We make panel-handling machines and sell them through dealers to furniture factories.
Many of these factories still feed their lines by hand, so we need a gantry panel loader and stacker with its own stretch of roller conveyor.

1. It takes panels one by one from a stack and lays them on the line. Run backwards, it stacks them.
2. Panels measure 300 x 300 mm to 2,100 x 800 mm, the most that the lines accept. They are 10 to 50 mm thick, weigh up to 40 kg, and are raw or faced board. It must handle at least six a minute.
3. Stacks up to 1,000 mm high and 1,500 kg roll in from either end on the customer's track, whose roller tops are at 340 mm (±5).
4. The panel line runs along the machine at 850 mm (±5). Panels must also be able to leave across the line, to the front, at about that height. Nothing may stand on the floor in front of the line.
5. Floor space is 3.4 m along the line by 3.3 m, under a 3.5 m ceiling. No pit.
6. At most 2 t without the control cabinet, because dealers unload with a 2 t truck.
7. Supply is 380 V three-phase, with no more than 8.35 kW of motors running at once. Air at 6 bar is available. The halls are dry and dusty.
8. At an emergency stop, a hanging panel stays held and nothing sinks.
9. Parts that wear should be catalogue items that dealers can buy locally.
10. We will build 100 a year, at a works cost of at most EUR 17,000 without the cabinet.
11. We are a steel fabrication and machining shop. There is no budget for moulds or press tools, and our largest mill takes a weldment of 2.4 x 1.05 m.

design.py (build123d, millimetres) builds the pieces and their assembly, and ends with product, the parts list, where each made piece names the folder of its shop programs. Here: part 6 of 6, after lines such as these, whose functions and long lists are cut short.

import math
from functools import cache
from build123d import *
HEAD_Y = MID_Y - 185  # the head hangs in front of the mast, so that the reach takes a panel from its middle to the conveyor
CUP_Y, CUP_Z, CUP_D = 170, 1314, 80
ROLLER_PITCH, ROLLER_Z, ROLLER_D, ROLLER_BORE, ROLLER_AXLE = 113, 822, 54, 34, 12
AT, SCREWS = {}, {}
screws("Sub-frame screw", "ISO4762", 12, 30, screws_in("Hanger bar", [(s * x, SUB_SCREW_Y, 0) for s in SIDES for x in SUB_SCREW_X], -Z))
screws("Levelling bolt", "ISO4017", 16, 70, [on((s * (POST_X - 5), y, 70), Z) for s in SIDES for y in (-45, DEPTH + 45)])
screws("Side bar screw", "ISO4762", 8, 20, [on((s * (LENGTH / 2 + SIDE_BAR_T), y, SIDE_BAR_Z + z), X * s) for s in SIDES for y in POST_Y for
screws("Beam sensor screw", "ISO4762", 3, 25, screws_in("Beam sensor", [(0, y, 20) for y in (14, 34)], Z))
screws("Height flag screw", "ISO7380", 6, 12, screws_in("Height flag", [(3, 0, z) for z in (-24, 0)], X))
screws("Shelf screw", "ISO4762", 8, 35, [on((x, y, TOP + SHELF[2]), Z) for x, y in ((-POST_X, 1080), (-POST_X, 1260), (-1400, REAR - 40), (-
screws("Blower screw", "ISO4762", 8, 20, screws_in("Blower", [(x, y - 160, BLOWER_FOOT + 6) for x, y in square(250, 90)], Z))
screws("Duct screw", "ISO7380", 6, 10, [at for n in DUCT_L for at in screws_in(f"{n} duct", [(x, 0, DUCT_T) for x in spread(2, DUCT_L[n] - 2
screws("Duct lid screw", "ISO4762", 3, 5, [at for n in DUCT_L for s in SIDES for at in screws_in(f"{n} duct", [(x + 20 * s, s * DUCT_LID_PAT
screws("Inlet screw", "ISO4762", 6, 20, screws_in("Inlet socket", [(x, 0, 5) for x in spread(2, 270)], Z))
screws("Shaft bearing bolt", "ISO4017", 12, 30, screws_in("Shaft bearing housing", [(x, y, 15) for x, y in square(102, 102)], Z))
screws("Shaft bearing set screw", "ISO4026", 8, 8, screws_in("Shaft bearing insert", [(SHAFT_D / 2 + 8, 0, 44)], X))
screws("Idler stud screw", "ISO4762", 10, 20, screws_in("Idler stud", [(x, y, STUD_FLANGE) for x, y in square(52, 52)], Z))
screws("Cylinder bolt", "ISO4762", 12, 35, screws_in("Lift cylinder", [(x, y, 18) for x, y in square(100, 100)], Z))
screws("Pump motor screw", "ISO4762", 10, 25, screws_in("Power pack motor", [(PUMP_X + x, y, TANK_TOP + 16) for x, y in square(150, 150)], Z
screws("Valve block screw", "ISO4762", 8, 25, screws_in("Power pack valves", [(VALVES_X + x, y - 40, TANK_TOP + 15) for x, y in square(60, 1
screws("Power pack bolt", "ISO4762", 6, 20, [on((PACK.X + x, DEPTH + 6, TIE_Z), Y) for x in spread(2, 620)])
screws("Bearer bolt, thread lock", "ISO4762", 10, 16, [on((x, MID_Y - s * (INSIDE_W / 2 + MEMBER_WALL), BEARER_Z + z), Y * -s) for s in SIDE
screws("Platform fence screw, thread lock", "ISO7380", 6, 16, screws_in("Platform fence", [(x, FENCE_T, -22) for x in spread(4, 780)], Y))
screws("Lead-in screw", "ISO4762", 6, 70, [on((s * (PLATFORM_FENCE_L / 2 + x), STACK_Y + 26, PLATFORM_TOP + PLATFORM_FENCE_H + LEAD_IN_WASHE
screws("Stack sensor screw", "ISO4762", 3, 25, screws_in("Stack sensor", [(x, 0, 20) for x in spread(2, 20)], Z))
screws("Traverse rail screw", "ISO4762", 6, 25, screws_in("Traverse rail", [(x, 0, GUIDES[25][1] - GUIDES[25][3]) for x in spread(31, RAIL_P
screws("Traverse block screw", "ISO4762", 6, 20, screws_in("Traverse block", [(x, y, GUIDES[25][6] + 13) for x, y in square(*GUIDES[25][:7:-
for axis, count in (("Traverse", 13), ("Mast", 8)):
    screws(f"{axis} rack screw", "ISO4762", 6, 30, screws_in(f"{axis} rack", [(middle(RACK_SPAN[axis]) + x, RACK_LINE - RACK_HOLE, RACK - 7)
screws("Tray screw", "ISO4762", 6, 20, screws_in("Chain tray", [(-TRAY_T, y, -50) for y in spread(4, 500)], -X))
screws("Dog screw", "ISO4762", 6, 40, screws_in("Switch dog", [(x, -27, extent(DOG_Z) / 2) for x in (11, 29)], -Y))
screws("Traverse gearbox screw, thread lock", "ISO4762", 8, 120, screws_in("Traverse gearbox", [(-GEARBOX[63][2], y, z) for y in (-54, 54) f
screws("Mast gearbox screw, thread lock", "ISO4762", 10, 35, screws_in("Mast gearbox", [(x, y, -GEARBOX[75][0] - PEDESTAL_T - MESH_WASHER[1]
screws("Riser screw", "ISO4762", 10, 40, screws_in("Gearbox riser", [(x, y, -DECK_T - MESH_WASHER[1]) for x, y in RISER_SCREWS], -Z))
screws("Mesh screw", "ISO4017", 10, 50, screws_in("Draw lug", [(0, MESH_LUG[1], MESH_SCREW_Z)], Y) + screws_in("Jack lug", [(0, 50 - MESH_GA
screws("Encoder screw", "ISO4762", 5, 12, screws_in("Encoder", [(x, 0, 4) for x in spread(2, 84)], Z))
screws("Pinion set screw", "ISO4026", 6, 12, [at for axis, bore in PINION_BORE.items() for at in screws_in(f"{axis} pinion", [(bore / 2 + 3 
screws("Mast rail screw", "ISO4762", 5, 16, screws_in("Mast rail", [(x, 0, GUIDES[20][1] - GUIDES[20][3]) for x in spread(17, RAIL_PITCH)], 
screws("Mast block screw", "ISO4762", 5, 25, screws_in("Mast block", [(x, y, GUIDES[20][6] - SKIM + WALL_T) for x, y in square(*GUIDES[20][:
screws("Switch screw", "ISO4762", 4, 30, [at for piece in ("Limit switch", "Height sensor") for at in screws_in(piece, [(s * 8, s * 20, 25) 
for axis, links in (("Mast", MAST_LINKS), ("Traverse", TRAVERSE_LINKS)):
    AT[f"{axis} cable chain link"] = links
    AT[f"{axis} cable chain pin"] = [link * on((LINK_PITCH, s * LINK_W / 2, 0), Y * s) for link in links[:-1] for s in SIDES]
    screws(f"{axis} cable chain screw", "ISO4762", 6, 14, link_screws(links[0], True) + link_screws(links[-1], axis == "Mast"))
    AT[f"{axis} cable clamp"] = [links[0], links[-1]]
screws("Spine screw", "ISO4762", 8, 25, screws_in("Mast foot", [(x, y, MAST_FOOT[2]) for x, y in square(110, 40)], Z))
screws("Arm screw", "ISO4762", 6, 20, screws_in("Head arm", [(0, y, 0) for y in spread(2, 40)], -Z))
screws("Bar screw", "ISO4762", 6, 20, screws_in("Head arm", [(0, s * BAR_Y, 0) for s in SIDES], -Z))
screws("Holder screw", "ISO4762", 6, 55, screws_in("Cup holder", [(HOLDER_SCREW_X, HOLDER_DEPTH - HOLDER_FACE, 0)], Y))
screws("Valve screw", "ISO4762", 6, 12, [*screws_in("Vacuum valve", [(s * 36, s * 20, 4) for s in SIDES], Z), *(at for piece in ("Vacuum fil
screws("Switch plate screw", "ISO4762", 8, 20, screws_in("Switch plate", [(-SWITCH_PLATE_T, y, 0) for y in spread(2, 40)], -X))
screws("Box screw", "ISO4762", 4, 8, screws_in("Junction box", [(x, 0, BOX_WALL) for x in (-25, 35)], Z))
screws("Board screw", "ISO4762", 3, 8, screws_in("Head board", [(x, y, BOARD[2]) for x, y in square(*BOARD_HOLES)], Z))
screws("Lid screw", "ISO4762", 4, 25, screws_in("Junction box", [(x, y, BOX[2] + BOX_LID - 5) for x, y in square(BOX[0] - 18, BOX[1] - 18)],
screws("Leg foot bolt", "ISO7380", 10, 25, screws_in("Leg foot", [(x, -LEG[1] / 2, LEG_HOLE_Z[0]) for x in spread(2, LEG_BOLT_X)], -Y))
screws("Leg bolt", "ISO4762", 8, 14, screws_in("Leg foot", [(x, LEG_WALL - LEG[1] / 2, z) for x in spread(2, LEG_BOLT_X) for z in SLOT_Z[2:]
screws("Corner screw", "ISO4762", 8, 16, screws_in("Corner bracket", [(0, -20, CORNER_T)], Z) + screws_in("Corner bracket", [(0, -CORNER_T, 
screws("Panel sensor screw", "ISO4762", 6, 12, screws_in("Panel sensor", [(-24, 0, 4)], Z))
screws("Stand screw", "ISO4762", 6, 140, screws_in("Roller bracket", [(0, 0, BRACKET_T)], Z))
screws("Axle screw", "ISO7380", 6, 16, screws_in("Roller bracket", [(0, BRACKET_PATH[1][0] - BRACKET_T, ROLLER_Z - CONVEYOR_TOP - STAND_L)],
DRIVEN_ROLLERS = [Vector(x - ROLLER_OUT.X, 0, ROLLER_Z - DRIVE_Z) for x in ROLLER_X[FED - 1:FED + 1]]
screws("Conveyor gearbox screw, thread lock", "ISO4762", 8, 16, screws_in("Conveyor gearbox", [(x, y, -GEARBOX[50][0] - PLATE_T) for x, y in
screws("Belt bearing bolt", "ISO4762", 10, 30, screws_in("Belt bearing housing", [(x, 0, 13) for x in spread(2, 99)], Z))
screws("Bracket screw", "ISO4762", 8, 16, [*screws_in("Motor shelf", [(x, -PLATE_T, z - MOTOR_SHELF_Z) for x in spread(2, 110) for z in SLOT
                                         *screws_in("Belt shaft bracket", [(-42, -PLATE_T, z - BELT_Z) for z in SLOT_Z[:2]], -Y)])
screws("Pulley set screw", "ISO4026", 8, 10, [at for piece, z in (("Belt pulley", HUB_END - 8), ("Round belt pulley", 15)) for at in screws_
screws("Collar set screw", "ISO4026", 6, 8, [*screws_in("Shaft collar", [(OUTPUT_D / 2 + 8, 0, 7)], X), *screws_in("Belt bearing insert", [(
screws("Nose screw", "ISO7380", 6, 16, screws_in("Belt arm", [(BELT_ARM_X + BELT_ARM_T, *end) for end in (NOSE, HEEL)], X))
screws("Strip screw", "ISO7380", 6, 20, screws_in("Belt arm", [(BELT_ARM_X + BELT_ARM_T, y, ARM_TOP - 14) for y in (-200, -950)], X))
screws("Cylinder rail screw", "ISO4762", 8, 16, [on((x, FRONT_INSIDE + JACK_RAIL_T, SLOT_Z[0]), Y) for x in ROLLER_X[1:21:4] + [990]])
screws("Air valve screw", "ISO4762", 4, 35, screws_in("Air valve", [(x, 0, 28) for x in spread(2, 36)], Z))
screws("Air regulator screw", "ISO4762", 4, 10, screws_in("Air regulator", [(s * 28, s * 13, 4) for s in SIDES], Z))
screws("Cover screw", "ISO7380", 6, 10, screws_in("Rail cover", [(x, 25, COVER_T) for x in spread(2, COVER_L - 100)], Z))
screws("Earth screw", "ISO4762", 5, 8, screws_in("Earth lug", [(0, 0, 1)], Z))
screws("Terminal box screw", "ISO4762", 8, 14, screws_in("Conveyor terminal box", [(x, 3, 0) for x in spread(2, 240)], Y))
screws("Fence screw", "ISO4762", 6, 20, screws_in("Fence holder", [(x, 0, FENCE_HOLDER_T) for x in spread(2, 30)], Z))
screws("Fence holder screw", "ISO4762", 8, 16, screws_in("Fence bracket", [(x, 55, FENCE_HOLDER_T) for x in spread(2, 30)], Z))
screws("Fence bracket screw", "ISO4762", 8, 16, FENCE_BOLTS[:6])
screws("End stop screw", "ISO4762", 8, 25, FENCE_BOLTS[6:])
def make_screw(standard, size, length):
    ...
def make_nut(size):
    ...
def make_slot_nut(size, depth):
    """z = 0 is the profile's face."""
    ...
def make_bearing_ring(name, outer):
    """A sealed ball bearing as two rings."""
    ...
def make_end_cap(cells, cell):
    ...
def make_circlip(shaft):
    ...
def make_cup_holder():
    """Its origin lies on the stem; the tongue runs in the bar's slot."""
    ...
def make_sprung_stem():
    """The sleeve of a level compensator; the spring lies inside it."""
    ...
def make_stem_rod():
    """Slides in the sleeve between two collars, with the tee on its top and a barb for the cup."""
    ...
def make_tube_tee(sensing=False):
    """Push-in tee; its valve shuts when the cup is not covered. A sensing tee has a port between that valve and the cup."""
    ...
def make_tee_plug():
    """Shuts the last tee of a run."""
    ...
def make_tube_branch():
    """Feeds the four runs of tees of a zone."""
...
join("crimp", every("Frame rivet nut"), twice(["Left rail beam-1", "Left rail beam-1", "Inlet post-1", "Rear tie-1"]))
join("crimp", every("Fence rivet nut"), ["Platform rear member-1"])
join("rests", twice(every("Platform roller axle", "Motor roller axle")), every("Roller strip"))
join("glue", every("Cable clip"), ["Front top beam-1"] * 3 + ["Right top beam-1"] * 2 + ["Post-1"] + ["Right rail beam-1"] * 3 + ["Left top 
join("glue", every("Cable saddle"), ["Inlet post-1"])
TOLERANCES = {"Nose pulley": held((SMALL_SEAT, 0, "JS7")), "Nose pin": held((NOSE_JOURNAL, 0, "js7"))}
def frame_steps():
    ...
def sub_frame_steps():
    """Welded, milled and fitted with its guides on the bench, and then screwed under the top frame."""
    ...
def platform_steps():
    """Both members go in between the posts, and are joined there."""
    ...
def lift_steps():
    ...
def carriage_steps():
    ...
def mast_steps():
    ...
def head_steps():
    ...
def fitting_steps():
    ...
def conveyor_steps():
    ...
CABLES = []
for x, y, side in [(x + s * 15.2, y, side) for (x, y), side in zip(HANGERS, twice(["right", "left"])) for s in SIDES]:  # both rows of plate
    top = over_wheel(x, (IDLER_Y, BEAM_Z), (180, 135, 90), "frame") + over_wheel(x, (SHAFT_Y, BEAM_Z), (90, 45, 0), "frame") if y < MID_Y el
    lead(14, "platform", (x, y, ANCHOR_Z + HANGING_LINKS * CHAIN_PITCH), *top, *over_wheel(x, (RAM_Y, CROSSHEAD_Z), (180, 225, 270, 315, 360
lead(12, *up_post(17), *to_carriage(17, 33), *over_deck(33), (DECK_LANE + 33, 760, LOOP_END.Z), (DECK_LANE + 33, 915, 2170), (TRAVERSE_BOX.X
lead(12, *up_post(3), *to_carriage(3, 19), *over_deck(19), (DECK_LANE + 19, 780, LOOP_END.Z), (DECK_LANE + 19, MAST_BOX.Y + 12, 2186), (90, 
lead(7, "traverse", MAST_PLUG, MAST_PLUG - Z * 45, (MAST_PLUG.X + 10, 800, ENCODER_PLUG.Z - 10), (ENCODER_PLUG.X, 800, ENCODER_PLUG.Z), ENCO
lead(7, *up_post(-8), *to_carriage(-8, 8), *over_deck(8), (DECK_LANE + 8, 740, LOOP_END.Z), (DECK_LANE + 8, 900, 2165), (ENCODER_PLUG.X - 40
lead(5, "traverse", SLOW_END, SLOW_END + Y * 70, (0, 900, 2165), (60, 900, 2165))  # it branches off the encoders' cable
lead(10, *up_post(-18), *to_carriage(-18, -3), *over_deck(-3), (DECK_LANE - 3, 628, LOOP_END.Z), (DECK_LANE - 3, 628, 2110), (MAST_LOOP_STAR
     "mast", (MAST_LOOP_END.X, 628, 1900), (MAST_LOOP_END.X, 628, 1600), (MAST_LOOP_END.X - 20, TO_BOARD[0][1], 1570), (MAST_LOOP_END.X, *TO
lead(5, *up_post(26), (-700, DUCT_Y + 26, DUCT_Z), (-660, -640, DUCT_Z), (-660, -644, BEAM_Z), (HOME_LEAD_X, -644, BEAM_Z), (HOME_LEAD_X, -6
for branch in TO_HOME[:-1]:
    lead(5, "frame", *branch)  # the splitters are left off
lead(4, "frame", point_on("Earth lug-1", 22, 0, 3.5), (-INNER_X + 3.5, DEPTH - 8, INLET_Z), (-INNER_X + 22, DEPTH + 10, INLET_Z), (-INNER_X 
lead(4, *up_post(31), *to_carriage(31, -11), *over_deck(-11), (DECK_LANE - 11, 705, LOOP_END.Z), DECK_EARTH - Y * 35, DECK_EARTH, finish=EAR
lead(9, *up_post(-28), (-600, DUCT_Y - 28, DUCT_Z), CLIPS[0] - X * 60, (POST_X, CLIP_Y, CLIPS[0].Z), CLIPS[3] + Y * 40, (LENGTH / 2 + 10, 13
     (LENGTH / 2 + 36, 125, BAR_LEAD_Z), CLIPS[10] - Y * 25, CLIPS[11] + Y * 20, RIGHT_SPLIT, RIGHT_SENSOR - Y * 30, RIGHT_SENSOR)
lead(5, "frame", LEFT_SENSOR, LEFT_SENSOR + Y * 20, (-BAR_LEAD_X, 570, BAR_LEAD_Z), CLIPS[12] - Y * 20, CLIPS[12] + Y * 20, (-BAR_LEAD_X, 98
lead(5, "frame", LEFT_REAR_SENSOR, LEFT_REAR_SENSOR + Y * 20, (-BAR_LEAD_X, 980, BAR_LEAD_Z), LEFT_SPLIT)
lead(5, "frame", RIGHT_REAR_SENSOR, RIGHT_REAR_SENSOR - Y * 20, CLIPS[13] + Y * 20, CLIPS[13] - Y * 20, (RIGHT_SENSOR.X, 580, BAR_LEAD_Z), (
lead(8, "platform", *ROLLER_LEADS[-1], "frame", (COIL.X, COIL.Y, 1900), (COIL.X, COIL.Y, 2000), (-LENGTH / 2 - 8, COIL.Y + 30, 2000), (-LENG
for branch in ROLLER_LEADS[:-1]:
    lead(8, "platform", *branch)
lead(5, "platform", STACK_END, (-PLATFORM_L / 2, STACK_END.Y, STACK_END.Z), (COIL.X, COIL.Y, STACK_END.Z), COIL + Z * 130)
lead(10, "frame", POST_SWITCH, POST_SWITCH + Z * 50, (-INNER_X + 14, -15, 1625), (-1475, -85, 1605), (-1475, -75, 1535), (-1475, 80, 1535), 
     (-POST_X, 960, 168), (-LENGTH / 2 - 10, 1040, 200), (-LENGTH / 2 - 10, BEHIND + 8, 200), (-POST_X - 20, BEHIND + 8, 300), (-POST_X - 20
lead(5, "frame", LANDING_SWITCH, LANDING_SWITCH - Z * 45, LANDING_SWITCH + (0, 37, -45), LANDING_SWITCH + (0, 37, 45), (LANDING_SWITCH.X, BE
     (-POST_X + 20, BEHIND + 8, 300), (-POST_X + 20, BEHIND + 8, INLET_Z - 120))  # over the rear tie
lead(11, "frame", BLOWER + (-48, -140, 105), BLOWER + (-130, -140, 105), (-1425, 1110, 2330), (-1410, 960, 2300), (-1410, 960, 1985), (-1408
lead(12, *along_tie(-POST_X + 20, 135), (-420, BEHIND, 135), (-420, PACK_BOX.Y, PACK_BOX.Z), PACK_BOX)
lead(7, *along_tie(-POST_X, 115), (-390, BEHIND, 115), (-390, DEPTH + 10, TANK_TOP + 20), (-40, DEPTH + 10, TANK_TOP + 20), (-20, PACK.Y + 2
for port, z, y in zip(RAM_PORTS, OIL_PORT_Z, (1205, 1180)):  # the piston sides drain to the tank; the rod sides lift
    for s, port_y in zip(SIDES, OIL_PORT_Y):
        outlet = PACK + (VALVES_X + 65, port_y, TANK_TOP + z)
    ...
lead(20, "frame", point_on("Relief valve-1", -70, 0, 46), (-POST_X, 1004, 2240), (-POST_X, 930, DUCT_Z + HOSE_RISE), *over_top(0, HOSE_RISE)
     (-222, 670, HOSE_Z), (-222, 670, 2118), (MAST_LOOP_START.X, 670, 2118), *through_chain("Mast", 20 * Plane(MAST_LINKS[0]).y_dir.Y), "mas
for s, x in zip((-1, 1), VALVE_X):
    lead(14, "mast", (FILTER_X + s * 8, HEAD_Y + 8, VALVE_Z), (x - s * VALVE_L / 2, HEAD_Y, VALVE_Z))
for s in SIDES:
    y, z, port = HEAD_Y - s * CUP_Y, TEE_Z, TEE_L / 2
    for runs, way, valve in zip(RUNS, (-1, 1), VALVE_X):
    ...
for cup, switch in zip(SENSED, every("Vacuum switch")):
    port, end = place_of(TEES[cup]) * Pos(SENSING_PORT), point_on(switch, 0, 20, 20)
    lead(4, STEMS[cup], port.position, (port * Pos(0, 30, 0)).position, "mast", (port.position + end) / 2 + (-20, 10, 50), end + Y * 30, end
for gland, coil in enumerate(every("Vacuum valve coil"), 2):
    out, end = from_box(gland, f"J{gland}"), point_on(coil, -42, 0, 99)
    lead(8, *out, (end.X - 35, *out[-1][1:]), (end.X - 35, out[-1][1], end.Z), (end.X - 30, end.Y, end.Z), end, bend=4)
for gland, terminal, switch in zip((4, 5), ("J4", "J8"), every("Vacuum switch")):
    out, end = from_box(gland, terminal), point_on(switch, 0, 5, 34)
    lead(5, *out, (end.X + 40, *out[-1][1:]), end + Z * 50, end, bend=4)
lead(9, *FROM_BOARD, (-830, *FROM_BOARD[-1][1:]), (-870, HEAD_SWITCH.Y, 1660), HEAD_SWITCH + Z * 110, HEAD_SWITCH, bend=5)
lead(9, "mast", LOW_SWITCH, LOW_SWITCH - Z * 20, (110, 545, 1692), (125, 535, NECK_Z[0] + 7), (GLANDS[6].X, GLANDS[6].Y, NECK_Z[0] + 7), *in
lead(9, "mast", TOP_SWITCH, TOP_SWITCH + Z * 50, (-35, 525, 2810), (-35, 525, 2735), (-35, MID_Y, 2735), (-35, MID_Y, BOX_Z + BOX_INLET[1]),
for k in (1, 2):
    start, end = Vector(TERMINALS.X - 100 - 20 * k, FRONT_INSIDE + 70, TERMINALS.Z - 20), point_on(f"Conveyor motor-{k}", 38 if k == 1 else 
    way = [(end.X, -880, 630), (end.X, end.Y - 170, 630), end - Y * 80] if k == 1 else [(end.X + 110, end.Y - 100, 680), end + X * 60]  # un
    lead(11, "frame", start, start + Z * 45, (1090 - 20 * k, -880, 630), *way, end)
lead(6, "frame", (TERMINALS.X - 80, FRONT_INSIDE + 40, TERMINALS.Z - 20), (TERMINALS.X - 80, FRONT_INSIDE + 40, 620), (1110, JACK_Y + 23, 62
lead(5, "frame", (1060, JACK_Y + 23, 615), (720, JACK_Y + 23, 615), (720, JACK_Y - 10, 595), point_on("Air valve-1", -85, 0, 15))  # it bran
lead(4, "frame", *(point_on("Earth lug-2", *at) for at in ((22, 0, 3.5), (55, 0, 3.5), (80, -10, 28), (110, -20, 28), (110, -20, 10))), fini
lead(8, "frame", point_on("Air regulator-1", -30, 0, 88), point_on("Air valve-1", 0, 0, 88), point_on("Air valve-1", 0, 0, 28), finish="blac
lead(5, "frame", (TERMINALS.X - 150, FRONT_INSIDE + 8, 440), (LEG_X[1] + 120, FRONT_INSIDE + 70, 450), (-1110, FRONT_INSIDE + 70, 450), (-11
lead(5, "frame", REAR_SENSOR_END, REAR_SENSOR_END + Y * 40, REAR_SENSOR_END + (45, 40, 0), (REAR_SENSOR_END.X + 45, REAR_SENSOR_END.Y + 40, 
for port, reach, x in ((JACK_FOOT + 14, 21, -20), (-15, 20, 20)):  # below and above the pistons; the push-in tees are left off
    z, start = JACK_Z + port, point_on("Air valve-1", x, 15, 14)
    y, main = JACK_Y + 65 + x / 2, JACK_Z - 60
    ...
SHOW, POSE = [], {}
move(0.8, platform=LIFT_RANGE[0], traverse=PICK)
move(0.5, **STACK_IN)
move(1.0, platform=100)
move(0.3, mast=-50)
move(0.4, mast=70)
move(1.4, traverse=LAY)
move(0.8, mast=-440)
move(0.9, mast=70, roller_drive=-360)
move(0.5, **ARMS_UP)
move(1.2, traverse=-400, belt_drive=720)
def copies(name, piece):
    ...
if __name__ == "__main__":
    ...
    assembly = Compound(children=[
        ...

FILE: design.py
        *copies("Cup holder", make_cup_holder()),  # Cup holder
        *copies("Sprung stem", make_sprung_stem()),  # Sprung stem
        *copies("Stem rod", make_stem_rod()),  # Stem rod
        *copies("Tube tee", make_tube_tee()),  # Tube tee
        *copies("Sensing tee", make_tube_tee(True)),  # Sensing tee
        *copies("Suction cup", make_suction_cup()),  # Suction cup
        *copies("Holder screw", make_screw(*SCREWS["Holder screw"])),  # Holder screw
        *copies("Vacuum valve", make_vacuum_valve()),  # Vacuum valve
        *copies("Vacuum valve coil", make_vacuum_valve_coil()),  # Vacuum valve coil
        *copies("Tube branch", make_tube_branch()),  # Tube branch
        *copies("Tee plug", make_tee_plug()),  # Tee plug
        *copies("Vacuum filter", make_vacuum_filter()),  # Vacuum filter
        *copies("Vacuum switch", make_vacuum_switch()),  # Vacuum switch
        *copies("Valve screw", make_screw(*SCREWS["Valve screw"])),  # Valve screw
        *copies("Switch plate", make_switch_plate()),  # Switch plate
        *copies("Switch plate screw", make_screw(*SCREWS["Switch plate screw"])),  # Switch plate screw
        *copies("Junction box", make_junction_box()),  # Junction box
        *copies("Junction box lid", make_junction_box_lid()),  # Junction box lid
        *copies("Head board", make_head_board()),  # Head board
        *copies("Box screw", make_screw(*SCREWS["Box screw"])),  # Box screw
        *copies("Board screw", make_screw(*SCREWS["Board screw"])),  # Board screw
        *copies("Lid screw", make_screw(*SCREWS["Lid screw"])),  # Lid screw
        *copies("Spine nut", make_slot_nut(8, 12)),  # Spine nut
        *copies("Head slot nut", make_slot_nut(6, 9)),  # Head slot nut
        *copies("Conveyor leg", make_conveyor_leg()),  # Conveyor leg
        *copies("Leg foot", make_leg_foot()),  # Leg foot
        *copies("Leg tongue", make_leg_tongue()),  # Leg tongue
        *copies("Leg nut plate", make_leg_nut_plate()),  # Leg nut plate
        *copies("Leg tie", make_leg_tie()),  # Leg tie
        *copies("Leg foot bolt", make_screw(*SCREWS["Leg foot bolt"])),  # Leg foot bolt
        *copies("Leg bolt", make_screw(*SCREWS["Leg bolt"])),  # Leg bolt
        *copies("Conveyor beam", make_conveyor_beam()),  # Conveyor beam
        *copies("Beam end cap", make_end_cap((1, 4), 40)),  # Beam end cap
        *copies("Stub beam", make_stub_beam()),  # Stub beam
        *copies("Corner bracket", make_corner_bracket()),  # Corner bracket
        *copies("Corner screw", make_screw(*SCREWS["Corner screw"])),  # Corner screw
        *copies("Panel sensor", make_panel_sensor()),  # Panel sensor
        *copies("Panel sensor screw", make_screw(*SCREWS["Panel sensor screw"])),  # Panel sensor screw
        *copies("Roller stand", make_roller_stand()),  # Roller stand
        *copies("Roller bracket", make_roller_bracket()),  # Roller bracket
        *copies("Stand screw", make_screw(*SCREWS["Stand screw"])),  # Stand screw
        *copies("Axle screw", make_screw(*SCREWS["Axle screw"])),  # Axle screw
        *copies("Roller bearing cup", make_roller_bearing_cup()),  # Roller bearing cup
        *copies("Roller grooved cup", make_roller_grooved_cup()),  # Roller grooved cup
        *copies("Roller tube", make_roller_tube("Roller tube")),  # Roller tube
        *copies("Grooved roller tube", make_roller_tube("Grooved roller tube")),  # Grooved roller tube
        *copies("Short roller tube", make_roller_tube("Short roller tube")),  # Short roller tube
        *copies("Roller axle", make_roller_axle("Roller axle")),  # Roller axle
        *copies("Short roller axle", make_roller_axle("Short roller axle")),  # Short roller axle
        *copies("Round belt", make_round_belt(ROLLER_PITCH)),  # Round belt
        *copies("Round belt pulley", make_round_belt_pulley()),  # Round belt pulley
        *copies("Roller drive belt", make_round_belt(DRIVEN_ROLLERS[0].length)),  # Roller drive belt
        *copies("Short roller belt", make_round_belt(ROLLER_PITCH)),  # Short roller belt
        *copies("Motor shelf", make_motor_shelf()),  # Motor shelf
        *copies("Conveyor gearbox screw, thread lock", make_screw(*SCREWS["Conveyor gearbox screw, thread lock"])),  # Conveyor gearbox screw, thread lock
        *copies("Belt shaft", make_belt_shaft()),  # Belt shaft

        *copies("Belt shaft bracket", make_belt_shaft_bracket()),  # Belt shaft bracket
        *copies("Belt bearing housing", make_belt_bearing_housing()),  # Belt bearing housing
        *copies("Belt bearing insert", make_belt_bearing_insert()),  # Belt bearing insert
        *copies("Belt bearing bolt", make_screw(*SCREWS["Belt bearing bolt"])),  # Belt bearing bolt
        *copies("Belt bearing nut", make_nut(10)),  # Belt bearing nut
        *copies("Bracket screw", make_screw(*SCREWS["Bracket screw"])),  # Bracket screw
        *copies("Belt arm", make_belt_arm()),  # Belt arm
        *copies("Transfer belt", make_transfer_belt()),  # Transfer belt
        *copies("Belt slide strip", make_belt_slide_strip()),  # Belt slide strip
        *copies("Belt pulley", make_belt_pulley()),  # Belt pulley
        *copies("Belt drive belt", make_belt_drive_belt()),  # Belt drive belt
        *copies("Arm bush", make_arm_bush()),  # Arm bush
        *copies("Shaft collar", make_shaft_collar()),  # Shaft collar
        *copies("Pulley set screw", make_screw(*SCREWS["Pulley set screw"])),  # Pulley set screw
        *copies("Collar set screw", make_screw(*SCREWS["Collar set screw"])),  # Collar set screw
        *copies("Nose pulley", make_nose_pulley()),  # Nose pulley
        *copies("Nose pin", make_nose_pin()),  # Nose pin
        *copies("Nose bearing outer", make_bearing_ring("6001", True)),  # Nose bearing outer
        *copies("Nose bearing inner", make_bearing_ring("6001", False)),  # Nose bearing inner
        *copies("Nose circlip", make_circlip(12)),  # Nose circlip
        *copies("Nose screw", make_screw(*SCREWS["Nose screw"])),  # Nose screw
        *copies("Strip screw", make_screw(*SCREWS["Strip screw"])),  # Strip screw
        *copies("Cylinder rail", make_cylinder_rail()),  # Cylinder rail
        *copies("Cylinder rail screw", make_screw(*SCREWS["Cylinder rail screw"])),  # Cylinder rail screw
        *copies("Rail cover", make_rail_cover()),  # Rail cover
        *copies("Cover screw", make_screw(*SCREWS["Cover screw"])),  # Cover screw
        *copies("Air cylinder", make_air_cylinder()),  # Air cylinder
        *copies("Air cylinder rod", make_air_cylinder_rod()),  # Air cylinder rod
        *copies("Air cylinder nut", make_nut(24)),  # Air cylinder nut
        *copies("Rod pin", make_rod_pin()),  # Rod pin
        *copies("Air valve", make_air_valve()),  # Air valve
        *copies("Air valve screw", make_screw(*SCREWS["Air valve screw"])),  # Air valve screw
        *copies("Air regulator", make_air_regulator()),  # Air regulator
        *copies("Air regulator screw", make_screw(*SCREWS["Air regulator screw"])),  # Air regulator screw
        *copies("Earth lug", make_earth_lug()),  # Earth lug
        *copies("Earth screw", make_screw(*SCREWS["Earth screw"])),  # Earth screw
        *copies("Conveyor terminal box", make_conveyor_terminal_box()),  # Conveyor terminal box
        *copies("Terminal box screw", make_screw(*SCREWS["Terminal box screw"])),  # Terminal box screw
        *copies("Left fence", make_left_fence()),  # Left fence
        *copies("Right fence", make_right_fence()),  # Right fence
        *copies("End stop", make_end_stop()),  # End stop
        *copies("Fence bracket", make_fence_bracket()),  # Fence bracket
        *copies("Fence holder", make_fence_holder()),  # Fence holder
        *copies("Fence holder screw", make_screw(*SCREWS["Fence holder screw"])),  # Fence holder screw
        *copies("Fence screw", make_screw(*SCREWS["Fence screw"])),  # Fence screw
        *copies("Fence bracket screw", make_screw(*SCREWS["Fence bracket screw"])),  # Fence bracket screw
        *copies("End stop screw", make_screw(*SCREWS["End stop screw"])),  # End stop screw
        *copies("Beam slot nut", make_slot_nut(8, 12)),  # Beam slot nut
        *copies("Stand slot nut", make_slot_nut(6, 9)),  # Stand slot nut
        *copies("Corner slot nut", make_slot_nut(8, 12)),  # Corner slot nut
        *copies("Stub slot nut", make_slot_nut(6, 9)),  # Stub slot nut
    ])

    product = {
        "name": "cantilever gantry panel loader and stacker",
        "yearly": 100,
        "pieces": list_of_pieces(),
        "bodies": BODIES,
        "joins": JOINS,
        "joints": JOINTS,
        "stops": STOPS,
        "loops": LOOPS,
        "couples": COUPLES,
        "followers": FOLLOWERS,
        "drives": DRIVES,
        "tolerances": TOLERANCES,
        "tools": [{"on": "Head spine-1", "at": [0, HEAD_Y, CUP_Z], "payload_kg": 40}],
        "carries": [{"on": every("Platform roller tube")[1:-1] + every("Motor roller tube"), "newtons": 15000}],
        "cables": CABLES,
        "order": [*frame_steps(), *sub_frame_steps(), *platform_steps(), *lift_steps(), *carriage_steps(), *mast_steps(), *head_steps(), *fitting_steps(), *conveyor_steps()],
        "show": SHOW,
        "spec": {"grams": 1750000, "volts": 380, "watts": 8350},
    }
